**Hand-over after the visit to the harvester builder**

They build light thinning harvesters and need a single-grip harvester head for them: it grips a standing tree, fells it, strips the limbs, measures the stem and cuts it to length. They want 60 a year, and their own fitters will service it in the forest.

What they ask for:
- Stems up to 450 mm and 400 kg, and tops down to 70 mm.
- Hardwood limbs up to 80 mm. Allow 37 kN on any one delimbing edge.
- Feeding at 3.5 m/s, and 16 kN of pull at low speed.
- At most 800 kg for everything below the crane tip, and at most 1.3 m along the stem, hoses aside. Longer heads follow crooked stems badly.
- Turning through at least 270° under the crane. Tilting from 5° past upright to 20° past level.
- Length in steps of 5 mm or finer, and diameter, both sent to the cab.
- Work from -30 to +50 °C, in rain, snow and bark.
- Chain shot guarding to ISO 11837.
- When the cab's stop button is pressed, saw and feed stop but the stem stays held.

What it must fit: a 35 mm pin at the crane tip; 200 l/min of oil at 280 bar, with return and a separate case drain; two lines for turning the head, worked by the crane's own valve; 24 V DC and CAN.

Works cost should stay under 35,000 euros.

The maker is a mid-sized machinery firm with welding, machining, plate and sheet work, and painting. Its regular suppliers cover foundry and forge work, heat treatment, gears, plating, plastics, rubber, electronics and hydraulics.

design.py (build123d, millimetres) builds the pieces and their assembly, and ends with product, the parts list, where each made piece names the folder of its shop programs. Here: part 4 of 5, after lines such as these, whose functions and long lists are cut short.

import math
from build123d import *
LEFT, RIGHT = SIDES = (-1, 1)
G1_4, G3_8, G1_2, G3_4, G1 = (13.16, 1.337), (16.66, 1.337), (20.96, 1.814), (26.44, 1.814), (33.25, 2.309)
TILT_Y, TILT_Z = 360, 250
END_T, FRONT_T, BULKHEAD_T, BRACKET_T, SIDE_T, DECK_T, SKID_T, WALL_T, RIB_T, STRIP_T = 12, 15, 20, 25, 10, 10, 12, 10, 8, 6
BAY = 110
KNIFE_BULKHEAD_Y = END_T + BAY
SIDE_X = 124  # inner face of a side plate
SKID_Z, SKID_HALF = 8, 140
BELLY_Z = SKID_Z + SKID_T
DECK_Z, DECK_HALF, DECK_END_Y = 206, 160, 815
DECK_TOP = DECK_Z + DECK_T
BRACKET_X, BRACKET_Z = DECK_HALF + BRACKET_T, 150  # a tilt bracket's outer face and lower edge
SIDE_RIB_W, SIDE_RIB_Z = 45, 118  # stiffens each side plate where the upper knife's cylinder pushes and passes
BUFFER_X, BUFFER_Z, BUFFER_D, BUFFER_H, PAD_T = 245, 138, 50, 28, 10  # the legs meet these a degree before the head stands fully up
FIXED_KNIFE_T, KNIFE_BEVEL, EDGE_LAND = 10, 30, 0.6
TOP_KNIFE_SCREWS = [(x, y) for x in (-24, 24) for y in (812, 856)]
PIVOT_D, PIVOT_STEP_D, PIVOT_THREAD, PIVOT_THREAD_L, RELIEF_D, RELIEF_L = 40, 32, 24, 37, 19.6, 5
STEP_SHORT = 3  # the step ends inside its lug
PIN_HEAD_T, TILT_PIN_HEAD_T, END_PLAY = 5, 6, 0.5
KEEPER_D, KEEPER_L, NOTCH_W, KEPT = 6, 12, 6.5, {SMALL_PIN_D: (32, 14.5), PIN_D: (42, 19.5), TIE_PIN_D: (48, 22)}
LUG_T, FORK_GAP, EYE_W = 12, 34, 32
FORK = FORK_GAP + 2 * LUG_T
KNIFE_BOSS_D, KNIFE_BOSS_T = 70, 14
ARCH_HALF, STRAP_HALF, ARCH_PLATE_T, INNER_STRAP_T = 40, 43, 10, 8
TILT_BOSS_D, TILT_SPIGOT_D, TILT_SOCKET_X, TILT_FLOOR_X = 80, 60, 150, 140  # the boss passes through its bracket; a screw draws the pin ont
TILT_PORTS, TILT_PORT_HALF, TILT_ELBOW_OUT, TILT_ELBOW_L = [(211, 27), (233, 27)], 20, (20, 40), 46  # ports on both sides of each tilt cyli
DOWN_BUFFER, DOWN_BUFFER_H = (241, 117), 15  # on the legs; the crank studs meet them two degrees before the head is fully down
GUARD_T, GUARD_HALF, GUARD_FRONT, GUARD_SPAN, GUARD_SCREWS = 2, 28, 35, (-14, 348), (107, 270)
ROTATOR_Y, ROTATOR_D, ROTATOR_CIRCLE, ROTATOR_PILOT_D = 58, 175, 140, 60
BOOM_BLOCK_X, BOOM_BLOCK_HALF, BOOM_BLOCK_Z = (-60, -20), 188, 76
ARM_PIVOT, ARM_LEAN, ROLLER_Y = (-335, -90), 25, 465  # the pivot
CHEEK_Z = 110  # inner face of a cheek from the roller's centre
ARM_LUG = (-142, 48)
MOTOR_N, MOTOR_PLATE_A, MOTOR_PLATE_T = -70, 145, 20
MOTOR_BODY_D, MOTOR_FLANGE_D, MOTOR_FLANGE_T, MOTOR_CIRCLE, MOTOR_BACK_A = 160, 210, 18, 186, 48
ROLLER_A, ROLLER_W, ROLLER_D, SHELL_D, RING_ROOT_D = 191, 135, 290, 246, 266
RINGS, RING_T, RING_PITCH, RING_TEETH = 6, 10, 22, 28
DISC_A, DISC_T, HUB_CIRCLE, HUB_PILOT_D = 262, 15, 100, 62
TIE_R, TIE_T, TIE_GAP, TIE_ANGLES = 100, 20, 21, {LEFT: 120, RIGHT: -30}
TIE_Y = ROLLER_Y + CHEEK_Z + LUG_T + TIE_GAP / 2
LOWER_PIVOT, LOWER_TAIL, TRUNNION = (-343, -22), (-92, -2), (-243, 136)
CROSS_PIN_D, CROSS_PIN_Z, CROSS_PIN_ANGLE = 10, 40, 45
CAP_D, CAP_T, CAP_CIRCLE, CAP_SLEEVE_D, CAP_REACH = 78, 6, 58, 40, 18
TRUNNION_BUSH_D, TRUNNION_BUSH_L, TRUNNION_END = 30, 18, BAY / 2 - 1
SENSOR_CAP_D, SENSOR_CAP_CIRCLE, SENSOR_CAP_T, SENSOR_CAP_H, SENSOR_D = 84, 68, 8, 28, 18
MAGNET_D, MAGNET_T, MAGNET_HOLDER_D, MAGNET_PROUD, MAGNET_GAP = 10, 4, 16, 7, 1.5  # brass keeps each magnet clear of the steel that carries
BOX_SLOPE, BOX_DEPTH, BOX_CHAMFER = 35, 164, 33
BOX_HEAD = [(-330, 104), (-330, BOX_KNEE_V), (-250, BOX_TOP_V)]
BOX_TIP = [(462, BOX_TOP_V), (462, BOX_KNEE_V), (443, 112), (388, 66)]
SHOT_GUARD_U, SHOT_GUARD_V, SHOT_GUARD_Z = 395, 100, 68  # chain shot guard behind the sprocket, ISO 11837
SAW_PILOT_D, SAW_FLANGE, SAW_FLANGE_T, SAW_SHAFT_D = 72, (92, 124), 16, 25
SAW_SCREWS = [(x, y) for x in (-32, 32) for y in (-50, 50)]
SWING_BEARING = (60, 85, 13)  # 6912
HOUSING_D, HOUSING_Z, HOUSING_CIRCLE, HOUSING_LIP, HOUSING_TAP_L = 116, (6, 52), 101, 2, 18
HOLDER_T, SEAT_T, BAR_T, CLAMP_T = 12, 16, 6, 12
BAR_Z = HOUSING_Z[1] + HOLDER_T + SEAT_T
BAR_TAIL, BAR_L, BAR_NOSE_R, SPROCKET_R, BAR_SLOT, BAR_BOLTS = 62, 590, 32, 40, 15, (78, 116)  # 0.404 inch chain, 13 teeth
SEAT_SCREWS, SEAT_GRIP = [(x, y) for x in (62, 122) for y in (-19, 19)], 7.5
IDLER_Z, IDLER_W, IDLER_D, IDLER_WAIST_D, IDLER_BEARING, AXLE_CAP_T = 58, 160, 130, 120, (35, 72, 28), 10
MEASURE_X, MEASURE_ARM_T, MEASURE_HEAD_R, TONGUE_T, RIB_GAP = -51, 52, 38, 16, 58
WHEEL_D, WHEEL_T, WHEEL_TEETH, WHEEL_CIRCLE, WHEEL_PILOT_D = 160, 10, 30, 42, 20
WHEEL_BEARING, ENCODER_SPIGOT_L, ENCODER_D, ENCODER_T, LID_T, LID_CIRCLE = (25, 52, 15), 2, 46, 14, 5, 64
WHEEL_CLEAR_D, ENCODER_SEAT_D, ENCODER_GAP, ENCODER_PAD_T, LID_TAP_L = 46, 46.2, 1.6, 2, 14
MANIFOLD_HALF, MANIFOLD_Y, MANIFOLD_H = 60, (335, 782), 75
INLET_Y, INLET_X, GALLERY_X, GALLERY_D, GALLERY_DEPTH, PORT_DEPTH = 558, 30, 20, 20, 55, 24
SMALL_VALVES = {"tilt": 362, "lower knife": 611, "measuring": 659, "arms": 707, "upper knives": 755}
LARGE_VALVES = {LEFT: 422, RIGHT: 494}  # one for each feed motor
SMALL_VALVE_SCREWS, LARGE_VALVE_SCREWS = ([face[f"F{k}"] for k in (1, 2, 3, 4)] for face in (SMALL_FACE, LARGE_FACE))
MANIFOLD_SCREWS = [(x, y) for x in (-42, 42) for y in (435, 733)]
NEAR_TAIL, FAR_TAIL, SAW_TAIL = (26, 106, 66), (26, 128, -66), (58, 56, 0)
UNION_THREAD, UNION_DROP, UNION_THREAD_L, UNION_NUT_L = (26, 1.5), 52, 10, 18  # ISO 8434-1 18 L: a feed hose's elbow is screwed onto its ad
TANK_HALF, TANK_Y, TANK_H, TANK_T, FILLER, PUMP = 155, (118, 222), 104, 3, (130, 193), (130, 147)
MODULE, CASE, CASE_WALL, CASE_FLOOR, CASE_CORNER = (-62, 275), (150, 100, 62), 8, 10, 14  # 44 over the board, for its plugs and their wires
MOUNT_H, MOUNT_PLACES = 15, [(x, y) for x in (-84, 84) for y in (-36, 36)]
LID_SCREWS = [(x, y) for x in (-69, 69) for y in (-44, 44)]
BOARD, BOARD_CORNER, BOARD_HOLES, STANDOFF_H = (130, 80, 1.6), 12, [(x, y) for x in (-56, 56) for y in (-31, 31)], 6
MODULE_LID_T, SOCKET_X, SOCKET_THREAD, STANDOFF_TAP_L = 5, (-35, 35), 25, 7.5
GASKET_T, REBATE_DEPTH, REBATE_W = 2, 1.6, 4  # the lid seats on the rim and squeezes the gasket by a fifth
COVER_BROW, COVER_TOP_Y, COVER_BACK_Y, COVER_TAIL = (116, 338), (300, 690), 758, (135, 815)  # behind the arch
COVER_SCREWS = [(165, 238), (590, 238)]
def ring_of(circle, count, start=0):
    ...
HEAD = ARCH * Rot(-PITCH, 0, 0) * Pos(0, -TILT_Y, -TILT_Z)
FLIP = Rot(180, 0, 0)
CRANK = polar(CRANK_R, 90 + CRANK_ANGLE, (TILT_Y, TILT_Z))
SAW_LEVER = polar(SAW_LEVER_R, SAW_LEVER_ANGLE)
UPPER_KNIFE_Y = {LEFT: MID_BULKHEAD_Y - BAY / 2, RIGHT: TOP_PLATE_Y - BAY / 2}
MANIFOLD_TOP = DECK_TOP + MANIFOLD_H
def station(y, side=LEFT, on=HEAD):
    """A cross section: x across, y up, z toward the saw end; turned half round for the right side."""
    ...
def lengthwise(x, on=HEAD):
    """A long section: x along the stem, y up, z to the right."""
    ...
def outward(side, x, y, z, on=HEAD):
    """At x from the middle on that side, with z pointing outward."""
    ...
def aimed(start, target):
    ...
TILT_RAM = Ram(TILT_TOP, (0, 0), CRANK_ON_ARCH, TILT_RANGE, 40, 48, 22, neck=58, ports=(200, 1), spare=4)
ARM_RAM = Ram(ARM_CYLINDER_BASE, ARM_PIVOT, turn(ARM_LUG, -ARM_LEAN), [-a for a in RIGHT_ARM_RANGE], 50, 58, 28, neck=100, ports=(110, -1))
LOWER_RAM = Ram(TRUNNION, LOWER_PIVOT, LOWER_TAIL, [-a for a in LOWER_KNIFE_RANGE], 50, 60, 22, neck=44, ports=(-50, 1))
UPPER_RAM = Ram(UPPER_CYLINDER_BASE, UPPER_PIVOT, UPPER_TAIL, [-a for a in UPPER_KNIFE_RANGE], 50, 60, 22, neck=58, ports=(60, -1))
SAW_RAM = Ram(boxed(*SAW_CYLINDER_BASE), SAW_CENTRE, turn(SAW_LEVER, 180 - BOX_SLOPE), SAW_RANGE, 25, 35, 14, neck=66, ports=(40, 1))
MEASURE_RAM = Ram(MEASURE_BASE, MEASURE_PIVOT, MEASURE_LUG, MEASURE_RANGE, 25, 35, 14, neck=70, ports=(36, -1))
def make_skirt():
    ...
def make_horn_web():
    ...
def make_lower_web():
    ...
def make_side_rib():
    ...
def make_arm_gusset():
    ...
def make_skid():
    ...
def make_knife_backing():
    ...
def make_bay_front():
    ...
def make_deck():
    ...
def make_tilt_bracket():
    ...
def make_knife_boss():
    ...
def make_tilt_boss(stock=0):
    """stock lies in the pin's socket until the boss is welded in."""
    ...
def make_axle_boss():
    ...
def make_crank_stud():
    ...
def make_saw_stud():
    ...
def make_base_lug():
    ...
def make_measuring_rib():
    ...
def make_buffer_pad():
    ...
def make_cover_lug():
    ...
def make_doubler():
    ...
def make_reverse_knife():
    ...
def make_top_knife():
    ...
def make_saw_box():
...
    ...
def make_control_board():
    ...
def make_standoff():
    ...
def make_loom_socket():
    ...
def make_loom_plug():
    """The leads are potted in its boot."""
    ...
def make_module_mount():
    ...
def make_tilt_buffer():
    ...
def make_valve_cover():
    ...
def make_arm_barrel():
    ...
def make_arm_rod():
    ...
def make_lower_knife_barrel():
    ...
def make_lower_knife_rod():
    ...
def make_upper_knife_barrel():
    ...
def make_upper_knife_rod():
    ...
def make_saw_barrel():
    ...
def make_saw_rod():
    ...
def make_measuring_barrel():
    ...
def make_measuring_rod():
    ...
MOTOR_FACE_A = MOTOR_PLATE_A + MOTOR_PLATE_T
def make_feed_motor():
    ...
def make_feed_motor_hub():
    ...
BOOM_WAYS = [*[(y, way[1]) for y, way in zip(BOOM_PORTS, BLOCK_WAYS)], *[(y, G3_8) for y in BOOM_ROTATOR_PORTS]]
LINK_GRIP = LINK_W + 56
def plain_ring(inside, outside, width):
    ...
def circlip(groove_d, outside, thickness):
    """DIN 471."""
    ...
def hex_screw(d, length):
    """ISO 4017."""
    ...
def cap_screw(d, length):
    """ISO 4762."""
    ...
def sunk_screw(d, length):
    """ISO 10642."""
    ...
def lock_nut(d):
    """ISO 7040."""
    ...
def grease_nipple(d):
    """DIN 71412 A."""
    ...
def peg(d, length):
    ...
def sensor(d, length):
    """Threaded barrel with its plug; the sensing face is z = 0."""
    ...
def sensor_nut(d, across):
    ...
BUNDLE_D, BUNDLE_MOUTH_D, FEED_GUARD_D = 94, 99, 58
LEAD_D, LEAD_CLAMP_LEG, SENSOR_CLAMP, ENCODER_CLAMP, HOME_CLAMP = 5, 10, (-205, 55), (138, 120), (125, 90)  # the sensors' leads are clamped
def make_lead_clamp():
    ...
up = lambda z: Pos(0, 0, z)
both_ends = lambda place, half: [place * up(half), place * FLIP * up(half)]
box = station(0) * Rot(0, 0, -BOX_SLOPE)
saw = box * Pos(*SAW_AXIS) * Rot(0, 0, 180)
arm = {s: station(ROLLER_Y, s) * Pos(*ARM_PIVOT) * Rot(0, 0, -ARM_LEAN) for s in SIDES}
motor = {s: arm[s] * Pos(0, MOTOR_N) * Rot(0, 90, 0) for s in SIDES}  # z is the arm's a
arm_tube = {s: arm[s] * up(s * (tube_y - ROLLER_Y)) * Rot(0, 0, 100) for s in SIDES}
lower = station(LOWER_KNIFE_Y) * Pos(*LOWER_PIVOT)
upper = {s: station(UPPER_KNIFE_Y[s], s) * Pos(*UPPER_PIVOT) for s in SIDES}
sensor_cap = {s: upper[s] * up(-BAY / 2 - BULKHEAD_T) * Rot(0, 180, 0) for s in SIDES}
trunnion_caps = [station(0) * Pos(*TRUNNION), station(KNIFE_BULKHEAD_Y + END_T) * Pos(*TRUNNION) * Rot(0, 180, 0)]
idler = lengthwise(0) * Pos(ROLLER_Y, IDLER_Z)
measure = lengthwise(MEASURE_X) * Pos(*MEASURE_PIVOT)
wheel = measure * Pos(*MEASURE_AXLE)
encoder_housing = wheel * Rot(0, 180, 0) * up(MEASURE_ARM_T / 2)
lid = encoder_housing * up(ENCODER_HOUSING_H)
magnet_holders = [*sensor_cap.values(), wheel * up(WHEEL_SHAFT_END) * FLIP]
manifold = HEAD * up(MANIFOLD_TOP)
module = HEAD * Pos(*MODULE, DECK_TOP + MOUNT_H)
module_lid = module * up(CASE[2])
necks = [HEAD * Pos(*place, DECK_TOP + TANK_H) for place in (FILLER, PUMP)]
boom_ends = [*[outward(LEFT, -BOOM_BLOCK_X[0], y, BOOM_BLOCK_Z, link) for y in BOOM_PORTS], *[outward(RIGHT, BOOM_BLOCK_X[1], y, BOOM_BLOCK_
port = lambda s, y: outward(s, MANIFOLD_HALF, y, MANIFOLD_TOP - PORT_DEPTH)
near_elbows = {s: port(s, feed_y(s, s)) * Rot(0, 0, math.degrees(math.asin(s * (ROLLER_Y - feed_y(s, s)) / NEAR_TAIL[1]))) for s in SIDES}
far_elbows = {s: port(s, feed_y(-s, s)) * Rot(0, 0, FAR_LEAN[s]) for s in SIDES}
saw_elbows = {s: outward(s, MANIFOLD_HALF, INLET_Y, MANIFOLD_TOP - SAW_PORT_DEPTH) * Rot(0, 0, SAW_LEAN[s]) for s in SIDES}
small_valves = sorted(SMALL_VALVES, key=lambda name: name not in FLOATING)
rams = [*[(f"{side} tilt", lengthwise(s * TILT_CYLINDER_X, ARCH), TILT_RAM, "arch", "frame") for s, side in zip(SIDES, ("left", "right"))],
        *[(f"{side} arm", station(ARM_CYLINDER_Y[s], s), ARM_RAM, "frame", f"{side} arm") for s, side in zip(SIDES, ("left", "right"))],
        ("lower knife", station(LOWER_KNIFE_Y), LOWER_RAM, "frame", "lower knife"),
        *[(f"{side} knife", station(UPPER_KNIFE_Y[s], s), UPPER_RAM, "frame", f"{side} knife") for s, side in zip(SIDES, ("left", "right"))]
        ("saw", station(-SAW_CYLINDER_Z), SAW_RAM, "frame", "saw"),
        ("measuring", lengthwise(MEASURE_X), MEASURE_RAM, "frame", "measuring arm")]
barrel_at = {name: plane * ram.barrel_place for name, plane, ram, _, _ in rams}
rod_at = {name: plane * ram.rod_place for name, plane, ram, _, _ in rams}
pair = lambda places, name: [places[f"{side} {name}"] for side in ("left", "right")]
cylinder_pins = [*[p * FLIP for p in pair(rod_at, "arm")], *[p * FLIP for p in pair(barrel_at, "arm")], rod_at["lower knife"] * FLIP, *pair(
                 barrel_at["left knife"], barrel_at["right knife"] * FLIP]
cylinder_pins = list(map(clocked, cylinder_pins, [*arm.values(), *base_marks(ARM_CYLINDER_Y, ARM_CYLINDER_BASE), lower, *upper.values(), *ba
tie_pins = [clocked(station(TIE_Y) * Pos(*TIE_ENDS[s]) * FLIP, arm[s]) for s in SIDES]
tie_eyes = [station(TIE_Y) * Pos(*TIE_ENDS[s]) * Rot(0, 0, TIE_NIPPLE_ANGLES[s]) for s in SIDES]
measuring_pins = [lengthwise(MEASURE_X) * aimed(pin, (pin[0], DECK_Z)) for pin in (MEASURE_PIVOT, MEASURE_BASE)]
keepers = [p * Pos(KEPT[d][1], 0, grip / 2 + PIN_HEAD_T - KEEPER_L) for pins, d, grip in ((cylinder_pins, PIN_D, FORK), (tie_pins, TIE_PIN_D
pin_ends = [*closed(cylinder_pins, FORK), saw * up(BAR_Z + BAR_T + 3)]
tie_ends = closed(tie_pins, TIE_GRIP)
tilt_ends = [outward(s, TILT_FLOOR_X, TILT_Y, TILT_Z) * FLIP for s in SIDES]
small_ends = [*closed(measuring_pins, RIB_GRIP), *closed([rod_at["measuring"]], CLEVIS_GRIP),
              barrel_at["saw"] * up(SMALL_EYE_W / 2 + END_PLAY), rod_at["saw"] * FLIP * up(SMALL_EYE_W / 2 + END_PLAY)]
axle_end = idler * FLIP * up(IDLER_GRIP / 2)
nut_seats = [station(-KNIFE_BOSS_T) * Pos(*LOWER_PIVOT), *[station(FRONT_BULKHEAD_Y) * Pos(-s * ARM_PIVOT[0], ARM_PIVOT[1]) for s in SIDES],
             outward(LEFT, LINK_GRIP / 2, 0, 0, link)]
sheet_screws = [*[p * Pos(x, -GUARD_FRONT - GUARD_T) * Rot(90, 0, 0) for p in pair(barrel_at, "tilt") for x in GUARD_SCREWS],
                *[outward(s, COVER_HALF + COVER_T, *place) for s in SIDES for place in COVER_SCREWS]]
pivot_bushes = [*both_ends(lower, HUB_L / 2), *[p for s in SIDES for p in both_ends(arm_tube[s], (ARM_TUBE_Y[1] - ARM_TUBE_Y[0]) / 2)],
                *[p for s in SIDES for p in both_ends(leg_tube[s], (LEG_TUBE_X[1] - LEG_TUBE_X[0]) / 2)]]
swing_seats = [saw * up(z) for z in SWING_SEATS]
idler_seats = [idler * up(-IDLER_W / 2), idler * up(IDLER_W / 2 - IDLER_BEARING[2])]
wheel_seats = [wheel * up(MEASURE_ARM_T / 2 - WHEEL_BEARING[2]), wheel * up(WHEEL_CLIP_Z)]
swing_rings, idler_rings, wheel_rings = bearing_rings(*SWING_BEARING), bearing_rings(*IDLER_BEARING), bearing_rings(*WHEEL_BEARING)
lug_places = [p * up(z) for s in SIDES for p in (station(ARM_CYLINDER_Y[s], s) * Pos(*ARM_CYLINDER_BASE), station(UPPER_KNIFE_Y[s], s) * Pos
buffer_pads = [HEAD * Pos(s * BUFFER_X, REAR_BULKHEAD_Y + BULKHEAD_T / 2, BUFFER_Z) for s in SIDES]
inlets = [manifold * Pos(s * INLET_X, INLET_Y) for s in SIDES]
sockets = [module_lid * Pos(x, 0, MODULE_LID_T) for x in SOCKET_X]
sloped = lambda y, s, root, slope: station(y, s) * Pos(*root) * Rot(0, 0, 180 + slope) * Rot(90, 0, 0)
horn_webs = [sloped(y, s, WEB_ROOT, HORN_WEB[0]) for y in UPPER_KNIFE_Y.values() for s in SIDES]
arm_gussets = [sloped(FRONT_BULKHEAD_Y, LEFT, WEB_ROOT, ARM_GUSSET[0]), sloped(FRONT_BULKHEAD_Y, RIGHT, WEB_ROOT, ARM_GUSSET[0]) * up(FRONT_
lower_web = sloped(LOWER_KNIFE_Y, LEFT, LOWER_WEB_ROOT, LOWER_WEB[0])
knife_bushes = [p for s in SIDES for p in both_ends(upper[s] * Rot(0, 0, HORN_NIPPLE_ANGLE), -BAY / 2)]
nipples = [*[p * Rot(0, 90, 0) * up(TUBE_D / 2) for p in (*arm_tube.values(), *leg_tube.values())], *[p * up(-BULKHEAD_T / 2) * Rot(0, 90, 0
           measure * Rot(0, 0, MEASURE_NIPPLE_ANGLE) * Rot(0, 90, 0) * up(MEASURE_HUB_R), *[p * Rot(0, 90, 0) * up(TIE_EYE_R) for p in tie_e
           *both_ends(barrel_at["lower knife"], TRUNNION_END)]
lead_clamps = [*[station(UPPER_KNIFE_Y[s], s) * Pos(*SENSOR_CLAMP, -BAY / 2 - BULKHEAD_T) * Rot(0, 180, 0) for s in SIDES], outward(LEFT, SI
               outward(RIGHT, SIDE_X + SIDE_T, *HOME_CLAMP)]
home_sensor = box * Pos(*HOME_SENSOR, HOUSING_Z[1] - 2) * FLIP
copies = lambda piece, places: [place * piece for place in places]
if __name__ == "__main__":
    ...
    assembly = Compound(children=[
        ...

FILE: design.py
        station(KNIFE_BULKHEAD_Y) * Pos(-292, 153) * Rot(0, 0, 58) * Rot(90, 0, 0) * make_skirt(),  # Skirt-1
        HEAD * up(SKID_Z) * make_skid(),  # Skid-1
        *copies(make_horn_web(), horn_webs),  # Horn web
        *copies(make_arm_gusset(), arm_gussets),  # Arm gusset
        *copies(make_side_rib(), [sloped(UPPER_KNIFE_Y[RIGHT], s, (-SIDE_X - SIDE_T, SIDE_RIB_Z), 0) for s in SIDES]),  # Side rib
        lower_web * make_lower_web(),  # Lower web-1
        *copies(make_lead_clamp(), lead_clamps),  # Lead clamp
        HEAD * up(DECK_Z) * make_deck(),  # Deck-1
        *copies(make_tilt_bracket(), [lengthwise(x) for x in (-BRACKET_X, DECK_HALF)]),  # Tilt bracket
        *copies(make_tilt_boss(), [outward(s, BRACKET_X, TILT_Y, TILT_Z) for s in SIDES]),  # Tilt boss
        *copies(make_crank_stud(), [outward(s, BRACKET_X, *CRANK) for s in SIDES]),  # Crank stud
        *copies(make_cover_lug(), [outward(s, BRACKET_X, *place) for s in SIDES for place in COVER_SCREWS]),  # Cover lug
        *copies(make_axle_boss(), [outward(s, SIDE_X, ROLLER_Y, IDLER_Z) * FLIP for s in SIDES]),  # Axle boss
        station(0) * Pos(*LOWER_PIVOT) * make_knife_boss(),  # Knife boss-1
        *copies(make_base_lug(), lug_places),  # Base lug
        *copies(make_measuring_rib(), [lengthwise(MEASURE_X + x) for x in (-RIB_GRIP / 2, RIB_GAP / 2)]),  # Measuring rib
        *copies(make_buffer_pad(), buffer_pads),  # Buffer pad
        *copies(make_tilt_buffer(), [p * up(PAD_T) for p in buffer_pads]),  # Tilt buffer
        station(0) * make_doubler(),  # Doubler-1
        HEAD * up(SKID_Z) * make_reverse_knife(),  # Reverse knife-1
        HEAD * up(SKID_Z - FIXED_KNIFE_T) * make_top_knife(),  # Top knife-1
        *copies(sunk_screw(12, 35), [HEAD * Pos(*p, SKID_Z - FIXED_KNIFE_T) * FLIP for p in TOP_KNIFE_SCREWS]),  # Top knife screw
        HEAD * up(BELLY_Z) * make_knife_backing(),  # Knife backing-1
        station(COVER_BROW[0] - 3) * make_bay_front(),  # Bay front-1
        box * make_saw_box(),  # Saw box-1
        box * make_saw_box_head(),  # Saw box head-1
        box * make_saw_box_tip(),  # Saw box tip-1
        box * lengthwise(SHOT_GUARD_U, Location()) * make_chain_shot_guard(),  # Chain shot guard-1
        box * up(BOX_DEPTH + WALL_T) * aimed(BOX_HEAD[0], BOX_TIP[-1]) * make_saw_box_strip(),  # Saw box strip-1
        box * up(-END_T) * make_saw_motor_guard(),  # Saw motor guard-1
        *copies(make_saw_stud(), [station(0) * Pos(*SAW_RAM.base), saw * Pos(*SAW_LEVER, HOUSING_Z[1]) * FLIP]),  # Saw stud
        saw * up(BOX_DEPTH) * make_chain_catcher(),  # Chain catcher-1
        saw * up(BOX_DEPTH + WALL_T) * plain_ring(13, 37, 3),  # Stud washer
        saw * up(BOX_DEPTH + WALL_T + 3) * cap_screw(12, 30),  # Catcher screw-1
        HEAD * Pos(0, sum(TANK_Y) / 2, DECK_TOP) * make_oil_tank(),  # Oil tank-1
        *copies(make_oil_tank_end(), [lengthwise(x) * Pos(sum(TANK_Y) / 2, DECK_TOP) for x in (-TANK_HALF, TANK_HALF - TANK_T)]),  # Oil tank end
        *copies(make_tank_neck(), necks),  # Tank neck
        necks[0] * up(14) * make_filler_cap(),  # Filler cap-1
        necks[1] * up(14) * make_oil_pump(),  # Chain oil pump-1
        arm[LEFT] * up(CHEEK_Z) * make_left_front_cheek(),  # Left front cheek-1
        arm[LEFT] * up(-CHEEK_Z - LUG_T) * make_left_rear_cheek(),  # Left rear cheek-1
        arm[RIGHT] * up(-CHEEK_Z - LUG_T) * make_right_front_cheek(),  # Right front cheek-1
        arm[RIGHT] * up(CHEEK_Z) * make_right_rear_cheek(),  # Right rear cheek-1
        *copies(make_arm_tube(), arm_tube.values()),  # Arm tube
        *copies(make_arm_lug(), [arm[s] * up(CHEEK_Z - FORK_GAP - LUG_T) * aimed((0, 0), ARM_LUG) for s in SIDES]),  # Arm lug
        *copies(make_tie_lever(), [arm[s] * up(s * (CHEEK_Z + TIE_GAP + 1.5 * LUG_T) - LUG_T / 2) * Rot(0, 0, TIE_ANGLES[s]) for s in SIDES]),  # Tie lever
        *copies(make_motor_plate(), [motor[s] * up(MOTOR_PLATE_A) for s in SIDES]),  # Motor plate
        *copies(make_arm_belly(), [arm[s] * Rot(0, 90, 0) * up(MOTOR_PLATE_A) for s in SIDES]),  # Arm belly
        station(TIE_Y + TIE_T / 2) * make_tie_rod(),  # Tie rod-1
        *copies(make_tie_bush(), [p * up(TIE_T / 2) for p in tie_eyes]),  # Tie bush
        *copies(make_feed_motor(), [motor[s] * up(MOTOR_FACE_A) for s in SIDES]),  # Feed motor
        *copies(make_feed_motor_hub(), [motor[s] * up(MOTOR_FACE_A) for s in SIDES]),  # Feed motor hub

        *copies(cap_screw(12, 35), [motor[s] * Pos(*p, MOTOR_FACE_A + MOTOR_FLANGE_T) for s in SIDES for p in ring_of(MOTOR_CIRCLE, 8, 22.5)]),  # Feed motor screw
        *copies(make_roller_shell(), [motor[s] * up(ROLLER_A) for s in SIDES]),  # Roller shell
        *copies(make_roller_disc(), [motor[s] * up(DISC_A) for s in SIDES]),  # Roller disc
        *copies(make_roller_ring(), [motor[s] * up(ROLLER_A + (ROLLER_W - RING_T) / 2 + RING_PITCH * (k - (RINGS - 1) / 2)) * Rot(0, 0, 180 / RING_TEETH * k) for s in SIDES for k in range(RINGS)]),  # Roller ring
        *copies(hex_screw(16, 35), [motor[s] * Pos(*p, DISC_A + DISC_T) for s in SIDES for p in ring_of(HUB_CIRCLE, 5)]),  # Roller screw
        *copies(make_arm_barrel(), pair(barrel_at, "arm")),  # Arm cylinder
        *copies(make_arm_rod(), pair(rod_at, "arm")),  # Arm rod
        lower * make_lower_knife(),  # Lower knife-1
        barrel_at["lower knife"] * make_lower_knife_barrel(),  # Lower knife cylinder-1
        rod_at["lower knife"] * make_lower_knife_rod(),  # Lower knife rod-1
        *copies(make_trunnion_cap(), trunnion_caps),  # Trunnion cap
        *copies(make_trunnion_bush(), [cap * FLIP * up(END_T + CAP_REACH) for cap in trunnion_caps]),  # Trunnion bush
        *copies(sunk_screw(8, 18), [cap * Pos(*p, CAP_T) for cap in trunnion_caps for p in ring_of(CAP_CIRCLE, 3, 90)]),  # Trunnion screw
        *copies(make_upper_knife(), upper.values()),  # Upper knife
        *copies(make_upper_knife_barrel(), pair(barrel_at, "knife")),  # Upper knife cylinder
        *copies(make_upper_knife_rod(), pair(rod_at, "knife")),  # Upper knife rod
        *copies(make_upper_knife_pin(), [p * Rot(0, 0, CROSS_PIN_ANGLE) for p in upper.values()]),  # Upper knife pin
        *copies(peg(CROSS_PIN_D, 65), [p * Rot(0, 0, CROSS_PIN_ANGLE) * Pos(-32.5, 0, CROSS_PIN_Z) * Rot(0, 90, 0) for p in upper.values()]),  # Spring pin
        *copies(make_knife_bush(), knife_bushes),  # Knife bush
        *copies(make_magnet_holder(), magnet_holders),  # Magnet holder
        *copies(peg(MAGNET_D, MAGNET_T), [p * up(MAGNET_PROUD - MAGNET_T) for p in magnet_holders]),  # Sensor magnet
        *copies(make_sensor_cap(), sensor_cap.values()),  # Sensor cap
        *copies(hex_screw(6, 20), [cap * Pos(*p, SENSOR_CAP_T) for cap in sensor_cap.values() for p in ring_of(SENSOR_CAP_CIRCLE, 3, 90)]),  # Sensor cap screw
        *copies(sensor(SENSOR_D, 26), [cap * up(MAGNET_PROUD + MAGNET_GAP) for cap in sensor_cap.values()]),  # Diameter sensor
        *copies(sensor_nut(SENSOR_D, 24), [cap * up(SENSOR_CAP_H) for cap in sensor_cap.values()]),  # Diameter sensor nut
        lower * FLIP * up(-BAY / 2) * make_lower_knife_pin(),  # Lower knife pin-1
        *copies(make_arm_pin(), [p * FLIP * up(FRONT_T) for p in nut_seats[1:3]]),  # Arm pin
        *copies(make_tilt_pin(), [p * FLIP * up(TILT_SOCKET_X - TILT_FLOOR_X + TILT_GRIP + END_PLAY) for p in tilt_ends]),  # Tilt pin
        *copies(plain_ring(17, 30, 3), tilt_ends),  # Tilt pin washer
        *copies(hex_screw(16, 35), [p * up(3) for p in tilt_ends]),  # Tilt pin screw with thread lock
        *copies(plain_ring(25, 44, 4), nut_seats),  # Pivot washer
        *copies(lock_nut(24), [p * up(4) for p in nut_seats]),  # Pivot nut
        *copies(make_pivot_bush(), pivot_bushes),  # Pivot bush
        *copies(grease_nipple(8), nipples),  # Grease nipple
        lower * FLIP * up(BAY / 2 + END_T) * grease_nipple(10),  # Pin nipple-1
        *copies(make_cylinder_pin(), [p * up(FORK / 2) for p in cylinder_pins]),  # Cylinder pin
        *copies(make_tie_pin(), [p * up(TIE_GRIP / 2) for p in tie_pins]),  # Tie pin
        *copies(plain_ring(13, 37, 3), tie_ends),  # Stud washer
        *copies(hex_screw(12, 20), [p * up(3) for p in tie_ends]),  # Tie pin screw
        *copies(peg(KEEPER_D, KEEPER_L), keepers),  # Keeper
        *copies(plain_ring(10.5, 30, 2.5), pin_ends),  # Pin washer
        *copies(hex_screw(10, 20), [p * up(2.5) for p in pin_ends]),  # Pin screw
        *copies(plain_ring(8.4, 24, 2), small_ends),  # Small pin washer
        *copies(hex_screw(8, 16), [p * up(2) for p in small_ends]),  # Small pin screw
        saw * make_saw_motor(),  # Saw motor-1
        saw * make_saw_motor_shaft(),  # Saw motor shaft-1
        *copies(cap_screw(10, 30), [saw * Pos(*p, -END_T - SAW_FLANGE_T) * FLIP for p in SAW_SCREWS]),  # Saw motor screw
        *copies(swing_rings[0], swing_seats),  # Swing bearing inner
        *copies(swing_rings[1], swing_seats),  # Swing bearing outer
        swing_seats[0] * up(SWING_BEARING[2]) * make_swing_spacer(),  # Swing spacer-1
        saw * up(SWING_CLIP_Z) * circlip(57, 68, 2),  # Swing circlip-1
        saw * make_swing_housing(),  # Swing housing-1
        saw * up(HOUSING_Z[1]) * make_bar_holder(),  # Bar holder-1
        *copies(sunk_screw(8, 25), [saw * Pos(*p, HOUSING_Z[1] + HOLDER_T) for p in ring_of(HOUSING_CIRCLE, 6)]),  # Holder screw
        saw * up(BAR_Z - SEAT_T) * make_chain_tensioner(),  # Chain tensioner-1
        *copies(cap_screw(8, 20), [saw * Pos(*p, BAR_Z - SEAT_T + SEAT_GRIP) for p in SEAT_SCREWS]),  # Tensioner screw
        saw * up(BAR_Z) * make_saw_bar(),  # Saw bar-1
        saw * up(BAR_Z) * make_saw_chain(),  # Saw chain-1
        saw * up(BAR_Z) * make_sprocket(),  # Sprocket-1
        saw * up(BAR_Z + BAR_T) * make_bar_clamp(),  # Bar clamp-1
        *copies(hex_screw(12, 30), [saw * Pos(x, 0, BAR_Z + BAR_T + CLAMP_T) for x in BAR_BOLTS]),  # Bar bolt
        barrel_at["saw"] * make_saw_barrel(),  # Saw cylinder-1
        rod_at["saw"] * make_saw_rod(),  # Saw rod-1
        home_sensor * sensor(12, 66),  # Bar home sensor-1
        home_sensor * up(HOUSING_Z[1] - 2 + END_T) * sensor_nut(12, 17),  # Home sensor nut-1
        idler * make_inner_roller(),  # Inner roller-1
        *copies(idler_rings[0], idler_seats),  # Roller bearing inner
        *copies(idler_rings[1], idler_seats),  # Roller bearing outer
        idler * up(IDLER_BEARING[2] - IDLER_W / 2) * make_axle_spacer(),  # Axle spacer-1
        idler * up(IDLER_GRIP / 2) * make_inner_roller_axle(),  # Inner roller axle-1
        axle_end * make_axle_cap(),  # Axle cap-1
        axle_end * up(AXLE_CAP_T) * hex_screw(16, 35),  # Axle screw with thread lock-1
        measure * make_measuring_arm(),  # Measuring arm-1
        *copies(make_measuring_bush(), both_ends(measure, MEASURE_ARM_T / 2)),  # Measuring bush
        *copies(make_measuring_pin(), [p * up(RIB_GRIP / 2) for p in measuring_pins]),  # Measuring pin
        rod_at["measuring"] * up(CLEVIS_GRIP / 2) * make_clevis_pin(),  # Clevis pin-1
        barrel_at["measuring"] * make_measuring_barrel(),  # Measuring cylinder-1
        rod_at["measuring"] * make_measuring_rod(),  # Measuring rod-1
        *copies(wheel_rings[0], wheel_seats),  # Wheel bearing inner
        *copies(wheel_rings[1], wheel_seats),  # Wheel bearing outer
        wheel_seats[1] * up(WHEEL_BEARING[2]) * make_wheel_spacer(),  # Wheel spacer-1
        wheel * make_wheel_shaft(),  # Wheel shaft-1
        wheel * up(WHEEL_CLIP_Z - 1.2) * circlip(23.9, 30, 1.2),  # Wheel circlip-1
        wheel * up(WHEEL_FACE) * make_measuring_wheel(),  # Measuring wheel-1
        *copies(cap_screw(8, 20), [wheel * Pos(*p, WHEEL_FACE + WHEEL_T) for p in ring_of(WHEEL_CIRCLE, 4)]),  # Wheel screw
        encoder_housing * make_encoder_housing(),  # Encoder housing-1
        lid * make_encoder(),  # Length encoder-1
        lid * up(-ENCODER_GAP) * plain_ring(14, ENCODER_D - 2, ENCODER_PAD_T),  # Encoder pad-1
        lid * make_encoder_lid(),  # Encoder lid-1
        *copies(cap_screw(5, 40), [lid * Pos(*p, LID_T) for p in ring_of(LID_CIRCLE, 4, 45)]),  # Encoder lid screw
        manifold * make_manifold(),  # Manifold-1
        *copies(hex_screw(10, 25), [HEAD * Pos(*p, DECK_Z) * FLIP for p in MANIFOLD_SCREWS]),  # Manifold screw
        *copies(make_large_plug(), [station(y, side) * Pos(s * GALLERY_X, MANIFOLD_TOP - GALLERY_DEPTH) for y, side in zip(MANIFOLD_Y, SIDES) for s in SIDES]),  # Large plug
        *copies(make_small_valve(), [manifold * Pos(0, SMALL_VALVES[name]) for name in small_valves[:2]]),  # Float valve
        *copies(make_small_valve(), [manifold * Pos(0, SMALL_VALVES[name]) for name in small_valves[2:]]),  # Function valve
        *copies(make_large_valve(), [manifold * Pos(0, y) for y in LARGE_VALVES.values()]),  # Motor valve
        *copies(cap_screw(5, 50), [manifold * Pos(x, y + v, 42) for y in SMALL_VALVES.values() for x, v in SMALL_VALVE_SCREWS]),  # Function valve screw
        *copies(cap_screw(6, 40), [manifold * Pos(x, y + v, 30) for y in LARGE_VALVES.values() for x, v in LARGE_VALVE_SCREWS]),  # Motor valve screw
        *copies(make_twin_adaptor(), [port(s, SMALL_VALVES[name]) for name in ("arms", "upper knives") for s in SIDES]),  # Twin adaptor
        *copies(make_small_hose_end(), [*[port(s, SMALL_VALVES[name]) for name in ("tilt", "lower knife", "measuring") for s in SIDES], *boom_ends[4:]]),  # Small hose end
        *copies(make_feed_adaptor(), [*near_elbows.values(), *far_elbows.values()]),  # Feed adaptor
        *copies(make_feed_hose_end(), near_elbows.values()),  # Feed hose end
        *copies(make_crossing_hose_end(), far_elbows.values()),  # Crossing hose end
        *copies(make_saw_hose_end(), saw_elbows.values()),  # Saw hose end
        *copies(make_inlet_elbow(), inlets),  # Inlet elbow
        *copies(make_module_mount(), [module * Pos(*p, -MOUNT_H) for p in MOUNT_PLACES]),  # Module mount
        module * make_module_case(),  # Module case-1
        *copies(cap_screw(6, 16), [module * Pos(*p, CASE_FLOOR) for p in MOUNT_PLACES]),  # Module screw
        *copies(make_standoff(), [module * Pos(*p, CASE_FLOOR) for p in BOARD_HOLES]),  # Standoff
        module * up(CASE_FLOOR + STANDOFF_H) * make_control_board(),  # Control board-1
        *copies(cap_screw(3, 6), [module * Pos(*p, CASE_FLOOR + STANDOFF_H + BOARD[2]) for p in BOARD_HOLES]),  # Board screw
        module * up(CASE[2] - REBATE_DEPTH) * make_module_gasket(),  # Module gasket-1
        module_lid * make_module_lid(),  # Module lid-1
        *copies(cap_screw(4, 12), [module_lid * Pos(*p, MODULE_LID_T) for p in LID_SCREWS]),  # Module lid screw
        *copies(make_loom_socket(), sockets),  # Loom socket
        *copies(make_loom_plug(), sockets),  # Loom plug
        HEAD * make_valve_cover(),  # Valve cover-1
        *copies(plain_ring(8.4, 16, 1.6), sheet_screws),  # Cover washer
        *copies(hex_screw(8, 12), [p * up(1.6) for p in sheet_screws]),  # Cover screw with thread lock
    ])

    # ------------------------------------------------------------ pieces
    S355, WEAR, CRMO, BRONZE, ALU = "structural steel S355", "wear steel 450 HB", "alloy steel 42CrMo4", "phosphor bronze", "aluminium 6061-T6"
    BLACK, PALE, STEEL, ZINC, HOSE = "#1c222c paint", "#ccd5de paint", "steel", "zinc steel", "#26303f plastic"

    def made(names, material, finish):
        return {name: {"folder": name.lower().replace(" ", "_"), "material": material, "finish": finish} for name in names.split(", ")}

    def tapped(size, start, end, male=False):
        return {"male": male, "d": size[0], "pitch": size[1], "from": list(start), "to": list(end)}

    def bought(names, what, finish=ZINC, grams=(), **more):
        return {name: {"bought": what, "finish": finish, **({"grams": grams[k]} if grams else {}), **(more if k == 0 else {})} for k, name in enumerate(names.split(", "))}

    union_thread = [(0, -drop, NEAR_TAIL[0]) for drop in (UNION_DROP, UNION_DROP + UNION_THREAD_L)]

    def screwed_in(name, what, size, length, grams, finish=ZINC, **more):
        return bought(name, what, finish, (grams,), threads=[tapped(size, (0, 0, 0), (0, 0, -length), True)], **more)

    def cylinder(names, ram, kind, grams, **more):
        pieces = bought(names, f"double-acting hydraulic cylinder {ram.piston}/{ram.rod} x {ram.stroke}, 250 bar, {kind}", BLACK, grams, **more)
        pieces[names.split(", ")[1]]["finish"] = "chrome"
        return pieces

    def guard(names, d):
        return {name: {"bought": f"spiral wrap band {d} mm, cut to length as {name.lower()}", "finish": HOSE, "material": "HDPE", "flexible": True} for name in names.split(", ")}

    hub_face = DISC_A - MOTOR_FACE_A
    pieces = {
        **made("End plate, Left side plate, Right side plate, Knife bulkhead, Front bulkhead, Rear bulkhead, Mid bulkhead, Top plate, Skirt, Deck, Tilt bracket, Tilt boss, Crank stud, Cover lug, Axle boss, "
               "Knife boss, Base lug, Measuring rib, Buffer pad, Saw box, Saw box head, Saw box tip, Saw box strip, Saw motor guard, Saw stud, Oil tank, Oil tank end, Tank neck, Doubler, Knife backing, Bay front, Horn web, Arm gusset, Lower web, Side rib", S355, BLACK),
        **made("Arch plate, Outer strap, Inner strap, Crown, Leg tube, Tilt lug, Arch stud, Block gusset, Block plate", S355, BLACK),
        **made("Left front cheek, Left rear cheek, Right front cheek, Right rear cheek, Arm tube, Arm lug, Tie lever, Motor plate, Arm belly, Roller shell, Roller disc", S355, BLACK),
        **made("Trunnion cap, Chain catcher, Inner roller", S355, BLACK),
        **made("Junction block, Manifold, Sensor cap, Swing housing, Bar clamp, Measuring arm, Encoder housing, Encoder lid, Axle spacer, Swing spacer, Wheel spacer, Axle cap", S355, ZINC),
        **made("Skid, Reverse knife, Tie rod, Bar holder, Chain shot guard", WEAR, BLACK),
        **made("Roller ring, Top knife, Measuring wheel", WEAR, STEEL),
        **made("Lower knife, Upper knife", CRMO, "#c4c6cf paint"),
        **made("Lower knife pin, Upper knife pin, Arm pin, Tilt pin, Cylinder pin, Tie pin, Measuring pin, Clevis pin, Inner roller axle, Wheel shaft", CRMO, STEEL),
        **made("Pivot bush, Knife bush, Tie bush, Trunnion bush, Measuring bush", BRONZE, "bronze"), **made("Magnet holder", "brass C360", "brass"),
        **made("Valve cover, Cylinder guard", "steel DC01", PALE),
        **made("Module case", ALU, "aluminium"), **made("Module lid", "aluminium 5052-H32", "aluminium"),
        **made("Module gasket", "rubber NBR", "black rubber"), **made("Control board", "FR4", "green plastic"),
        **bought("Rotator rotor, Rotator stator", "rotator, hydraulic vane motor 2000 Nm, 70 kN, end stops at 310 degrees, flange 6 x M16 on 140", BLACK, (12000, 26000),
                 threads=[tapped((16, 2), (*p, 0), (*p, 30)) for p in ring_of(ROTATOR_CIRCLE, 6)]),
        **bought("Crane link", "rotator swing link, 35 mm pins, with six-way through bulkhead for the crane's lines", BLACK, (12500,),
                 threads=[tapped(size, *[(x, y, BOOM_BLOCK_Z) for x in BOOM_BLOCK_X]) for y, size in BOOM_WAYS]),
        **bought("Swing damper disc", "friction disc 80 x 35 x 3 for a swing link", "dark grey plastic", (40,), material="phenolic laminate"),
        **bought("Link bolt", "swing link bolt 35 mm, M24", ZINC, (1300,), threads=[tapped((24, 3), (0, 0, 2 - LINK_GRIP), (0, 0, -LINK_GRIP - 36), True)]),
        **bought("Feed motor hub, Feed motor", "orbital hydraulic wheel motor 375 cm3, 1500 Nm at 280 bar, internally drained, with taper roller bearings and shaft seal", BLACK, (5700, 24000),
                 threads=[tapped((16, 2), (*p, hub_face), (*p, hub_face - 20)) for p in ring_of(HUB_CIRCLE, 5)]),
        **bought("Saw motor shaft, Saw motor", "bent-axis hydraulic saw motor 19 cm3, 9000 rpm, 75 Nm, with bearing nose and pilot-operated saw valve 180 l/min, solenoid 24 V 0.8 A, for motor, bar feed, tensioner and oil pump", BLACK, (900, 11000),
                 threads=[tapped((10, 1.5), (0, 0, BAR_Z + BAR_T + 2.5), (0, 0, BAR_Z + BAR_T - 19.5))]),
        **cylinder("Tilt cylinder, Tilt rod", TILT_RAM, "greased spherical eyes GE 30", (3400, 1900),
                   threads=[*[tapped((8, 1.25), (x, -GUARD_FRONT, 0), (x, 11.5 - GUARD_FRONT, 0)) for x in GUARD_SCREWS], *[tapped(G1_4, (*p, s * TILT_PORT_HALF), (*p, s * (TILT_PORT_HALF - 10))) for p in TILT_PORTS for s in SIDES]]),
        **cylinder("Arm cylinder, Arm rod", ARM_RAM, "greased spherical eyes GE 25", (3850, 2250)),
        **cylinder("Lower knife cylinder, Lower knife rod", LOWER_RAM, "greased trunnions and bushed eye", (2400, 1000), threads=[tapped((8, 1), (0, 0, s * TRUNNION_END), (0, 0, s * (TRUNNION_END - 8))) for s in SIDES]),
        **cylinder("Upper knife cylinder, Upper knife rod", UPPER_RAM, "greased spherical eyes GE 25", (3200, 1500)),
        **cylinder("Saw cylinder, Saw rod", SAW_RAM, "bushed eyes", (1100, 400)),
        **cylinder("Measuring cylinder, Measuring rod", MEASURE_RAM, "clevis", (850, 350)),
        **bought("Saw bar", "harvester guide bar 56 cm, 0.404 inch, gauge 2.0, 15 mm mount", "#c8501e paint", (1800,)),
        **bought("Saw chain", "harvester saw chain 0.404 inch, gauge 2.0", STEEL, (600,)),
        **bought("Sprocket", "rim sprocket 0.404 inch, 13 teeth, bore 25 keyed", STEEL, (420,)),
        **bought("Chain tensioner", "hydraulic chain tensioner 20 bar with sliding 15 mm bar seat and oil feed", ZINC, (680,), threads=[tapped((12, 1.75), (x, 0, SEAT_T), (x, 0, 0)) for x in BAR_BOLTS]),
        **bought("Swing bearing inner, Swing bearing outer", "sealed ball bearing 6912-2RS, 60 x 85 x 13", STEEL, (70, 120)),
        **bought("Roller bearing inner, Roller bearing outer", "sealed spherical roller bearing BS2-2207-2RS, 35 x 72 x 28", STEEL, (180, 340)),
        **bought("Wheel bearing inner, Wheel bearing outer", "sealed ball bearing 6205-2RS, 25 x 52 x 15", STEEL, (45, 85)),
        **bought("Swing circlip", "circlip DIN 471 60 x 2", "blackened steel", (13,), material="spring steel"),
        **bought("Wheel circlip", "circlip DIN 471 25 x 1.2", "blackened steel", (2,), material="spring steel"),
        **bought("Spring pin", "spring pin ISO 8752 10 x 65", "blackened steel", (25,)),
        **bought("Keeper", f"spring pin ISO 8752 {KEEPER_D} x {KEEPER_L}", "blackened steel", (1.7,)),
        **bought("Sensor magnet", "SmCo sensor magnet 10 x 4, magnetised across its diameter", ZINC, (2.6,)),
        **bought("Diameter sensor", "sealed Hall angle sensor M18 x 1, 5 V, 0.5 to 4.5 V, with M12 plug", "stainless steel", (60,), threads=[tapped((SENSOR_D, 1), (0, 0, 0), (0, 0, 26), True)]),
        **bought("Bar home sensor", "inductive proximity switch M12 x 1, 24 V, with M8 plug", "stainless steel", (45,), threads=[tapped((12, 1), (0, 0, 0), (0, 0, 66), True)]),
        **bought("Diameter sensor nut", "sensor lock nut M18 x 1", "stainless steel", (8,), threads=[tapped((SENSOR_D, 1), (0, 0, 0), (0, 0, 4))]),
        **bought("Home sensor nut", "sensor lock nut M12 x 1", "stainless steel", (4,), threads=[tapped((12, 1), (0, 0, 0), (0, 0, 4))]),
        **bought("Lead clamp", f"weld-on cable clamp {LEAD_D} mm with rubber insert", BLACK, material=S355),
        **bought("Length encoder", "sealed magnetic encoder 46 mm, 5 V, 256 pulses, with M12 plug", "aluminium", (70,)),
        **bought("Encoder pad", "rubber sealing washer 14 x 44 x 2", "black rubber", material="rubber NBR"),
        **bought("Function valve", "proportional 4/3 pressure-control solenoid valve ISO 4401-03, 20 to 200 bar, port relief 250 bar, 24 V 0.8 A, springs to a closed centre", "blackened steel", (2200,)),
        **bought("Float valve", "proportional 4/3 pressure-reducing solenoid valve ISO 4401-03, 20 to 200 bar, port relief 250 bar, 24 V 0.8 A, springs to A and B open to T", "blackened steel", (2200,)),
        **bought("Motor valve", "proportional 4/3 solenoid valve ISO 4401-05, 100 l/min at 10 bar, 350 bar, 24 V 1.2 A, spring centred, with shock valves", "blackened steel", (6000,)),
        **screwed_in("Main hose end", "crimped hose end 1 inch, G1", G1, 16, 480),
        **screwed_in("Drain hose end", "crimped hose end 1/2 inch, G1/2", G1_2, 12, 170),
        **screwed_in("Crane cable connector", "sealed bulkhead connector with plug, 7 pole, 24 V 25 A, G1/2", G1_2, 12, 120),
        **screwed_in("Saw hose end", "swivel elbow G3/4 with crimped 5/8 inch hose end", G3_4, 12, 480),
        **screwed_in("Small hose end", "crimped hose end 1/4 inch, G3/8", G3_8, 12, 70),
        **screwed_in("Tilt hose end", "swivel elbow G1/4 with crimped 1/4 inch hose end", G1_4, 10, 75),
        **screwed_in("Long tilt hose end", "long swivel elbow G1/4 with crimped 1/4 inch hose end", G1_4, 10, 105),
        **screwed_in("Port plug", "collar plug DIN 910 G1/4 with sealing ring", G1_4, 10, 20),
        **screwed_in("Large plug", "collar plug DIN 910 G3/4 with sealing ring", G3_4, 10, 80),
        **screwed_in("Small plug", "collar plug DIN 910 G3/8 with sealing ring", G3_8, 10, 30),
        **screwed_in("Twin adaptor", "swivel branch elbow G3/8 to 2 x 1/4 inch hose", G3_8, 12, 110),
        **bought("Feed adaptor", "adjustable long elbow G3/4 to 18 L", ZINC, (280,), threads=[tapped(G3_4, (0, 0, 0), (0, 0, -12), True), tapped(UNION_THREAD, *union_thread, True)]),
        **bought("Feed hose end", "crimped 90 degree hose end 5/8 inch, 18 L", ZINC, (240,), threads=[tapped(UNION_THREAD, *union_thread)]),
        **bought("Crossing hose end", "crimped long-drop 90 degree hose end 5/8 inch, 18 L", ZINC, (270,), threads=[tapped(UNION_THREAD, *union_thread)]),
        **screwed_in("Inlet elbow", "long-drop 45 degree swivel hose elbow 1 inch, G1", G1, 16, 800),
        **screwed_in("Filler cap", "filler cap G1/2 with one-way breather, which lets air in and no oil out", G1_2, 12, 90),
        **screwed_in("Chain oil pump", "hydraulic dosing pump for chain oil, G1/2, with suction tube", G1_2, 12, 330),
        **screwed_in("Grease nipple", "grease nipple DIN 71412 A M8 x 1", (8, 1), 5.5, 5),
        **screwed_in("Pin nipple", "grease nipple DIN 71412 A M10 x 1", (10, 1), 5.5, 7),
        **screwed_in("Tilt buffer", f"rubber buffer {BUFFER_D} x {BUFFER_H}, 70 Shore A, M10 stud", (10, 1.5), PAD_T - 0.5, 100, "black rubber", material="rubber NR"),
        **screwed_in("Down buffer", f"rubber buffer {BUFFER_D} x {DOWN_BUFFER_H}, 70 Shore A, M10 stud", (10, 1.5), ARCH_PLATE_T - 0.5, 70, "black rubber", material="rubber NR"),
        **bought("Tilt line union", "weld-on twin hose union 1/4 inch", ZINC, (380,), material=S355),
        **bought("Module mount", "rubber mount 16 x 15, M6 stud and socket", "black rubber", (12,), material="rubber NR",
                 threads=[tapped((6, 1), (0, 0, 0), (0, 0, 1 - DECK_T), True), tapped((6, 1), (0, 0, MOUNT_H), (0, 0, MOUNT_H - 8))]),
        **bought("Standoff", "hexagon standoff M3 x 6, male and female", "brass", (1.2,), threads=[tapped((3, 0.5), (0, 0, 0), (0, 0, -5), True), tapped((3, 0.5), (0, 0, STANDOFF_H), (0, 0, 1))]),
        **bought("Loom socket, Loom plug", "sealed keyed round connector 31 pole, 13 A, M25, IP69K, plug with potted boot", "black plastic", (35, 70), threads=[tapped((SOCKET_THREAD, 1.5), (0, 0, 0), (0, 0, -MODULE_LID_T - 1), True)]),
        **guard("Crane hose guard, Left drop guard, Right drop guard, Left rise guard, Right rise guard", BUNDLE_D),
        **guard("Pressure hose guard, Return hose guard", 45), **guard("Drain hose guard, Cable guard", 29), **guard("Feed loop guard, Feed exit guard", FEED_GUARD_D),
        **bought("Hose strap", "hose bundle strap 16 mm", "#2c3a58 plastic", (15,), material="rubber EPDM"),
        **bought("Feed hose clamp", f"weld-on hose clamp {FEED_GUARD_D} mm", BLACK, material=S355),
        # Screws from M8 are class 10.9, and all go in with medium thread lock
        **{name: {"bought": what} for name, what in {
            "Rotator screw": "ISO4017 M16x45", "Junction block screw": "ISO4762 M12x70", "Catcher screw": "ISO4762 M12x30", "Feed motor screw": "ISO4762 M12x35", "Saw motor screw": "ISO4762 M10x30",
            "Wheel screw": "ISO4762 M8x20", "Motor valve screw": "ISO4762 M6x40", "Module screw": "ISO4762 M6x16", "Function valve screw": "ISO4762 M5x50", "Encoder lid screw": "ISO4762 M5x40",
            "Module lid screw": "ISO4762 M4x12", "Board screw": "ISO4762 M3x6", "Roller screw": "ISO4017 M16x35", "Axle screw with thread lock": "ISO4017 M16x35", "Bar bolt": "ISO4017 M12x30", "Tensioner screw": "ISO4762 M8x20", "Stud screw": "ISO4017 M12x25", "Tie pin screw": "ISO4017 M12x20", "Pin screw": "ISO4017 M10x20",
            "Manifold screw": "ISO4017 M10x25", "Small pin screw": "ISO4017 M8x16", "Cover screw with thread lock": "ISO4017 M8x12", "Sensor cap screw": "ISO4017 M6x20", "Top knife screw": "ISO10642 M12x35",
            "Holder screw": "ISO10642 M8x25", "Trunnion screw": "ISO10642 M8x18", "Pivot nut": "ISO7040 M24", "Pivot washer": "ISO7089 M24",
            "Tilt pin screw with thread lock": "ISO4017 M16x35", "Tilt pin washer": "ISO7089 M16", "Cover washer": "ISO7089 M8"}.items()},
        **bought("Stud washer", "large washer ISO 7093 12"), **bought("Pin washer", "large washer ISO 7093 10"), **bought("Small pin washer", "large washer ISO 7093 8"),
    }
    for name, lug in (("Lower knife pin", END_T + KNIFE_BOSS_T), ("Arm pin", FRONT_T)):
        neck = STEP_SHORT - lug
        pieces[name]["threads"] = [tapped((PIVOT_THREAD, 3), (0, 0, neck - RELIEF_L), (0, 0, neck - PIVOT_THREAD_L), True)]

    def named(text):
        """'Pin 1:3, Nut' gives Pin-1, Pin-2, Pin-3 and Nut-1."""
        names = []
        for item in text.split(", "):
            name, _, span = item.rpartition(" ")
            first, _, last = span.partition(":")
            names += [f"{name}-{k}" for k in range(int(first), int(last or first) + 1)] if first.isdigit() else [f"{item}-1"]
        return names

    def run(k, count, before=0):
        """The numbers of the k-th set of `count` copies."""
        return f"{before + (k - 1) * count + 1}:{before + k * count}"

    sides = [(1, LEFT, "left"), (2, RIGHT, "right")]
    pinned = lambda k: f"Cylinder pin {k}, Pin washer {k}, Pin screw {k}, Keeper {k}"
    ram_copies = dict(zip([r[0] for r in rams], [("Tilt", 1), ("Tilt", 2), ("Arm", 1), ("Arm", 2), ("Lower knife", 1), ("Upper knife", 1), ("Upper knife", 2), ("Saw", 1), ("Measuring", 1)]))
    ram_parts = {name: [f"{kind} cylinder-{k}", f"{kind} rod-{k}"] for name, (kind, k) in ram_copies.items()}

    bodies = {
        "crane": named("Rotator stator, Crane link, Swing damper disc 1:2, Link bolt, Pivot washer 4, Pivot nut 4, Main hose end 5:6, Drain hose end 3, Crane cable connector 3, Small hose end 7:8"),
        "arch": named("Rotator rotor, Rotator screw 1:6, Arch plate 1:2, Outer strap 1:2, Inner strap 1:2, Crown, Leg tube 1:2, Tilt lug 1:2, Arch stud 1:2, Block gusset 1:2, Block plate, Tilt line union 1:2, Down buffer 1:2, "
                      "Junction block, Junction block screw 1:2, Main hose end 1:4, Drain hose end 1:2, Crane cable connector 1:2, Large plug 1:2, Small plug 1:2, Crane hose guard, Pressure hose guard, Drain hose guard, "
                      "Cable guard, Return hose guard, Left drop guard, Right drop guard, Hose strap, Stud washer 1:2, Stud screw 1:2, Pivot bush 7:10, Grease nipple 3:4"),
        "frame": named("End plate, Left side plate, Right side plate, Knife bulkhead, Front bulkhead, Rear bulkhead, Mid bulkhead, Top plate, Skirt, Skid, Deck, Tilt bracket 1:2, Tilt boss 1:2, Crank stud 1:2, "
                       "Horn web 1:4, Arm gusset 1:2, Lower web, Side rib 1:2, Lead clamp 1:4, Grease nipple 5:8, Diameter sensor nut 1:2, Home sensor nut, Cover lug 1:4, Axle boss 1:2, Knife boss, Base lug 1:8, Measuring rib 1:2, Buffer pad 1:2, Tilt buffer 1:2, Doubler, Reverse knife, Top knife, Top knife screw 1:4, Knife backing, Bay front, "
                       "Saw box, Saw box head, Saw box tip, Saw box strip, Chain shot guard, Saw motor guard, Saw stud, Chain catcher, Catcher screw, Stud washer 3:5, Stud screw 3:4, Oil tank, Oil tank end 1:2, Tank neck 1:2, "
                       "Filler cap, Chain oil pump, Trunnion cap 1:2, Trunnion bush 1:2, Trunnion screw 1:6, Knife bush 1:4, Sensor cap 1:2, Sensor cap screw 1:6, Diameter sensor 1:2, Lower knife pin, Pin nipple, Arm pin 1:2, "
                       f"Tilt pin 1:2, Tilt pin washer 1:2, Tilt pin screw with thread lock 1:2, Pivot washer 1:3, Pivot nut 1:3, Keeper 12:13, {pinned('3:4')}, {pinned('8:9')}, Small pin washer 1:2, Small pin screw 1:2, Small pin washer 4, Small pin screw 4, Measuring pin 1:2, "
                       "Saw motor, Saw motor screw 1:4, Swing bearing inner 1:2, Swing spacer, Swing circlip, Bar home sensor, Roller bearing inner 1:2, Axle spacer, Inner roller axle, Axle cap, Axle screw with thread lock, "
                       "Manifold, Manifold screw 1:4, Large plug 3:6, Float valve 1:2, Function valve 1:3, Motor valve 1:2, Function valve screw 1:20, Motor valve screw 1:8, Twin adaptor 1:4, Small hose end 1:6, Feed adaptor 1:4, Feed hose end 1:2, Crossing hose end 1:2, Saw hose end 1:2, "
                       "Inlet elbow 1:2, Module mount 1:4, Module case, Module screw 1:4, Standoff 1:4, Control board, Board screw 1:4, Module gasket, Module lid, Module lid screw 1:4, Loom socket 1:2, Loom plug 1:2, "
                       "Valve cover, Cover washer 5:8, Cover screw with thread lock 5:8, Left rise guard, Right rise guard, Feed exit guard 1:2, Feed hose clamp 1:2"),

        **{f"{side} arm": named(f"{side.title()} front cheek, {side.title()} rear cheek, Arm tube {k}, Arm lug {k}, Tie lever {k}, Motor plate {k}, Arm belly {k}, Feed motor {k}, Feed motor screw {run(k, 8)}, "
                                f"Pivot bush {run(k, 2, 2)}, Grease nipple {k}, {pinned(k)}, Tie pin {k}, Keeper {9 + k}, Stud washer {5 + k}, Tie pin screw {k}, Feed loop guard {k}") for k, _, side in sides},
        **{f"{side} roller": named(f"Feed motor hub {k}, Roller shell {k}, Roller disc {k}, Roller ring {run(k, RINGS)}, Roller screw {run(k, 5)}") for k, _, side in sides},
        **{f"{side} knife": named(f"Upper knife {k}, Upper knife pin {k}, Spring pin {k}, Magnet holder {k}, Sensor magnet {k}, {pinned(5 + k)}") for k, _, side in sides},
        "tie rod": named("Tie rod, Tie bush 1:2, Grease nipple 10:11"),
        "lower knife": named(f"Lower knife, Pivot bush 1:2, {pinned(5)}"),
        "saw": named("Swing housing, Swing bearing outer 1:2, Bar holder, Holder screw 1:6, Saw stud 2, Small pin washer 5, Small pin screw 5, Chain tensioner, Tensioner screw 1:4, Saw bar, Saw chain, Bar clamp, Bar bolt 1:2"),
        "sprocket": named("Saw motor shaft, Sprocket, Pin washer 10, Pin screw 10"),
        "inner roller": named("Inner roller, Roller bearing outer 1:2"),
        "measuring arm": named("Measuring arm, Measuring bush 1:2, Grease nipple 9, Clevis pin, Small pin washer 3, Small pin screw 3, Wheel bearing outer 1:2, Encoder housing, Length encoder, Encoder pad, Encoder lid, Encoder lid screw 1:4"),
        "measuring wheel": named("Wheel shaft, Wheel bearing inner 1:2, Wheel spacer, Wheel circlip, Measuring wheel, Wheel screw 1:4, Magnet holder 3, Sensor magnet 3"),
        **{f"{name} barrel": parts[:1] for name, parts in ram_parts.items()},
        **{f"{name} rod": parts[1:] for name, parts in ram_parts.items()},
    }
    bodies["lower knife barrel"] += named("Grease nipple 12:13")
    for k, _, side in sides:
        bodies[f"{side} tilt barrel"] += named(f"Tilt hose end {k}, Tilt hose end {k + 2}, Long tilt hose end {k}, Port plug {k}, Cylinder guard {k}, Cover washer {run(k, 2)}, Cover screw with thread lock {run(k, 2)}")

    def joined(how, *groups):
        """Each group: one copy, then those that it is joined to."""
        return [[names[0], other, how] for names in map(named, groups) for other in names[1:]]

    kept = ["Arm lug 1", "Arm lug 2", "Base lug 2", "Base lug 6", "Lower knife", "Upper knife 1", "Upper knife 2", "Base lug 3", "Base lug 8", "Tie lever 1", "Tie lever 2", "Measuring rib 2", "Measuring rib 2"]
    # All welds are MAG fillets. The wheel bearings' inner rings are pressed on a k5 seat, which is drawn size for size
    joins = [
        *joined("weld", "End plate, Left side plate, Right side plate, Skid, Deck, Skirt, Knife boss, Doubler, Reverse knife, Saw box, Saw box head, Saw box tip, Saw motor guard, Saw stud, Measuring rib 1:2",
                *[f"{plate}, Left side plate, Right side plate" for plate in ("Front bulkhead", "Rear bulkhead", "Mid bulkhead", "Top plate", "Skid", "Deck")],
                "Left side plate, Knife bulkhead, Axle boss 1, Base lug 5:8", "Right side plate, Axle boss 2, Base lug 1:4", "Knife bulkhead, Skirt, Tilt bracket 1", "Front bulkhead, Measuring rib 1:2, Skid, Deck",
                "Skid, Horn web 1:4, Arm gusset 1:2", "Rear bulkhead, Horn web 1:2", "Mid bulkhead, Horn web 1:4, Lead clamp 1:2", "Top plate, Horn web 3:4", "Front bulkhead, Arm gusset 1:2",
                "Lower web, End plate, Knife bulkhead, Left side plate", "Left side plate, Lead clamp 3, Side rib 1", "Right side plate, Lead clamp 4, Side rib 2", "Top plate, Side rib 1:2", "Mid bulkhead, Side rib 1:2",
                "Rear bulkhead, Buffer pad 1:2, Skid, Deck", "Top plate, Skid", "Skid, Knife backing", "Bay front, Deck", "Saw box, Saw box strip, Chain shot guard, Saw box head, Saw box tip", "Oil tank, Deck, Oil tank end 1:2, Tank neck 1:2", "Deck, Oil tank end 1:2",
                *[f"Tilt bracket {k}, Deck, Front bulkhead, Rear bulkhead, Tilt boss {k}, Crank stud {k}, Cover lug {run(k, 2)}, Feed hose clamp {k}" for k in (1, 2)],
                *[f"Arch plate {k}, Outer strap 1:2, Inner strap 1:2, Crown" for k in (1, 2)], "Arch plate 1, Tilt lug 1:2, Block gusset 1:2, Tilt line union 1:2", "Block plate, Block gusset 1:2",
                *[f"Leg tube {k}, Outer strap {k}, Inner strap {k}" for k in (1, 2)], *[f"Tilt lug {k}, Arch stud {k}" for k in (1, 2)],
                *[f"{side.title()} {end} cheek, Arm tube {k}, Motor plate {k}, Arm belly {k}" for k, _, side in sides for end in ("front", "rear")],
                *[f"Arm tube {k}, Arm lug {k}, Tie lever {k}" for k in (1, 2)], *[f"Motor plate {k}, Arm belly {k}" for k in (1, 2)],
                *[f"Roller shell {k}, Roller disc {k}, Roller ring {run(k, RINGS)}" for k in (1, 2)], "Bar holder, Saw stud 2"),
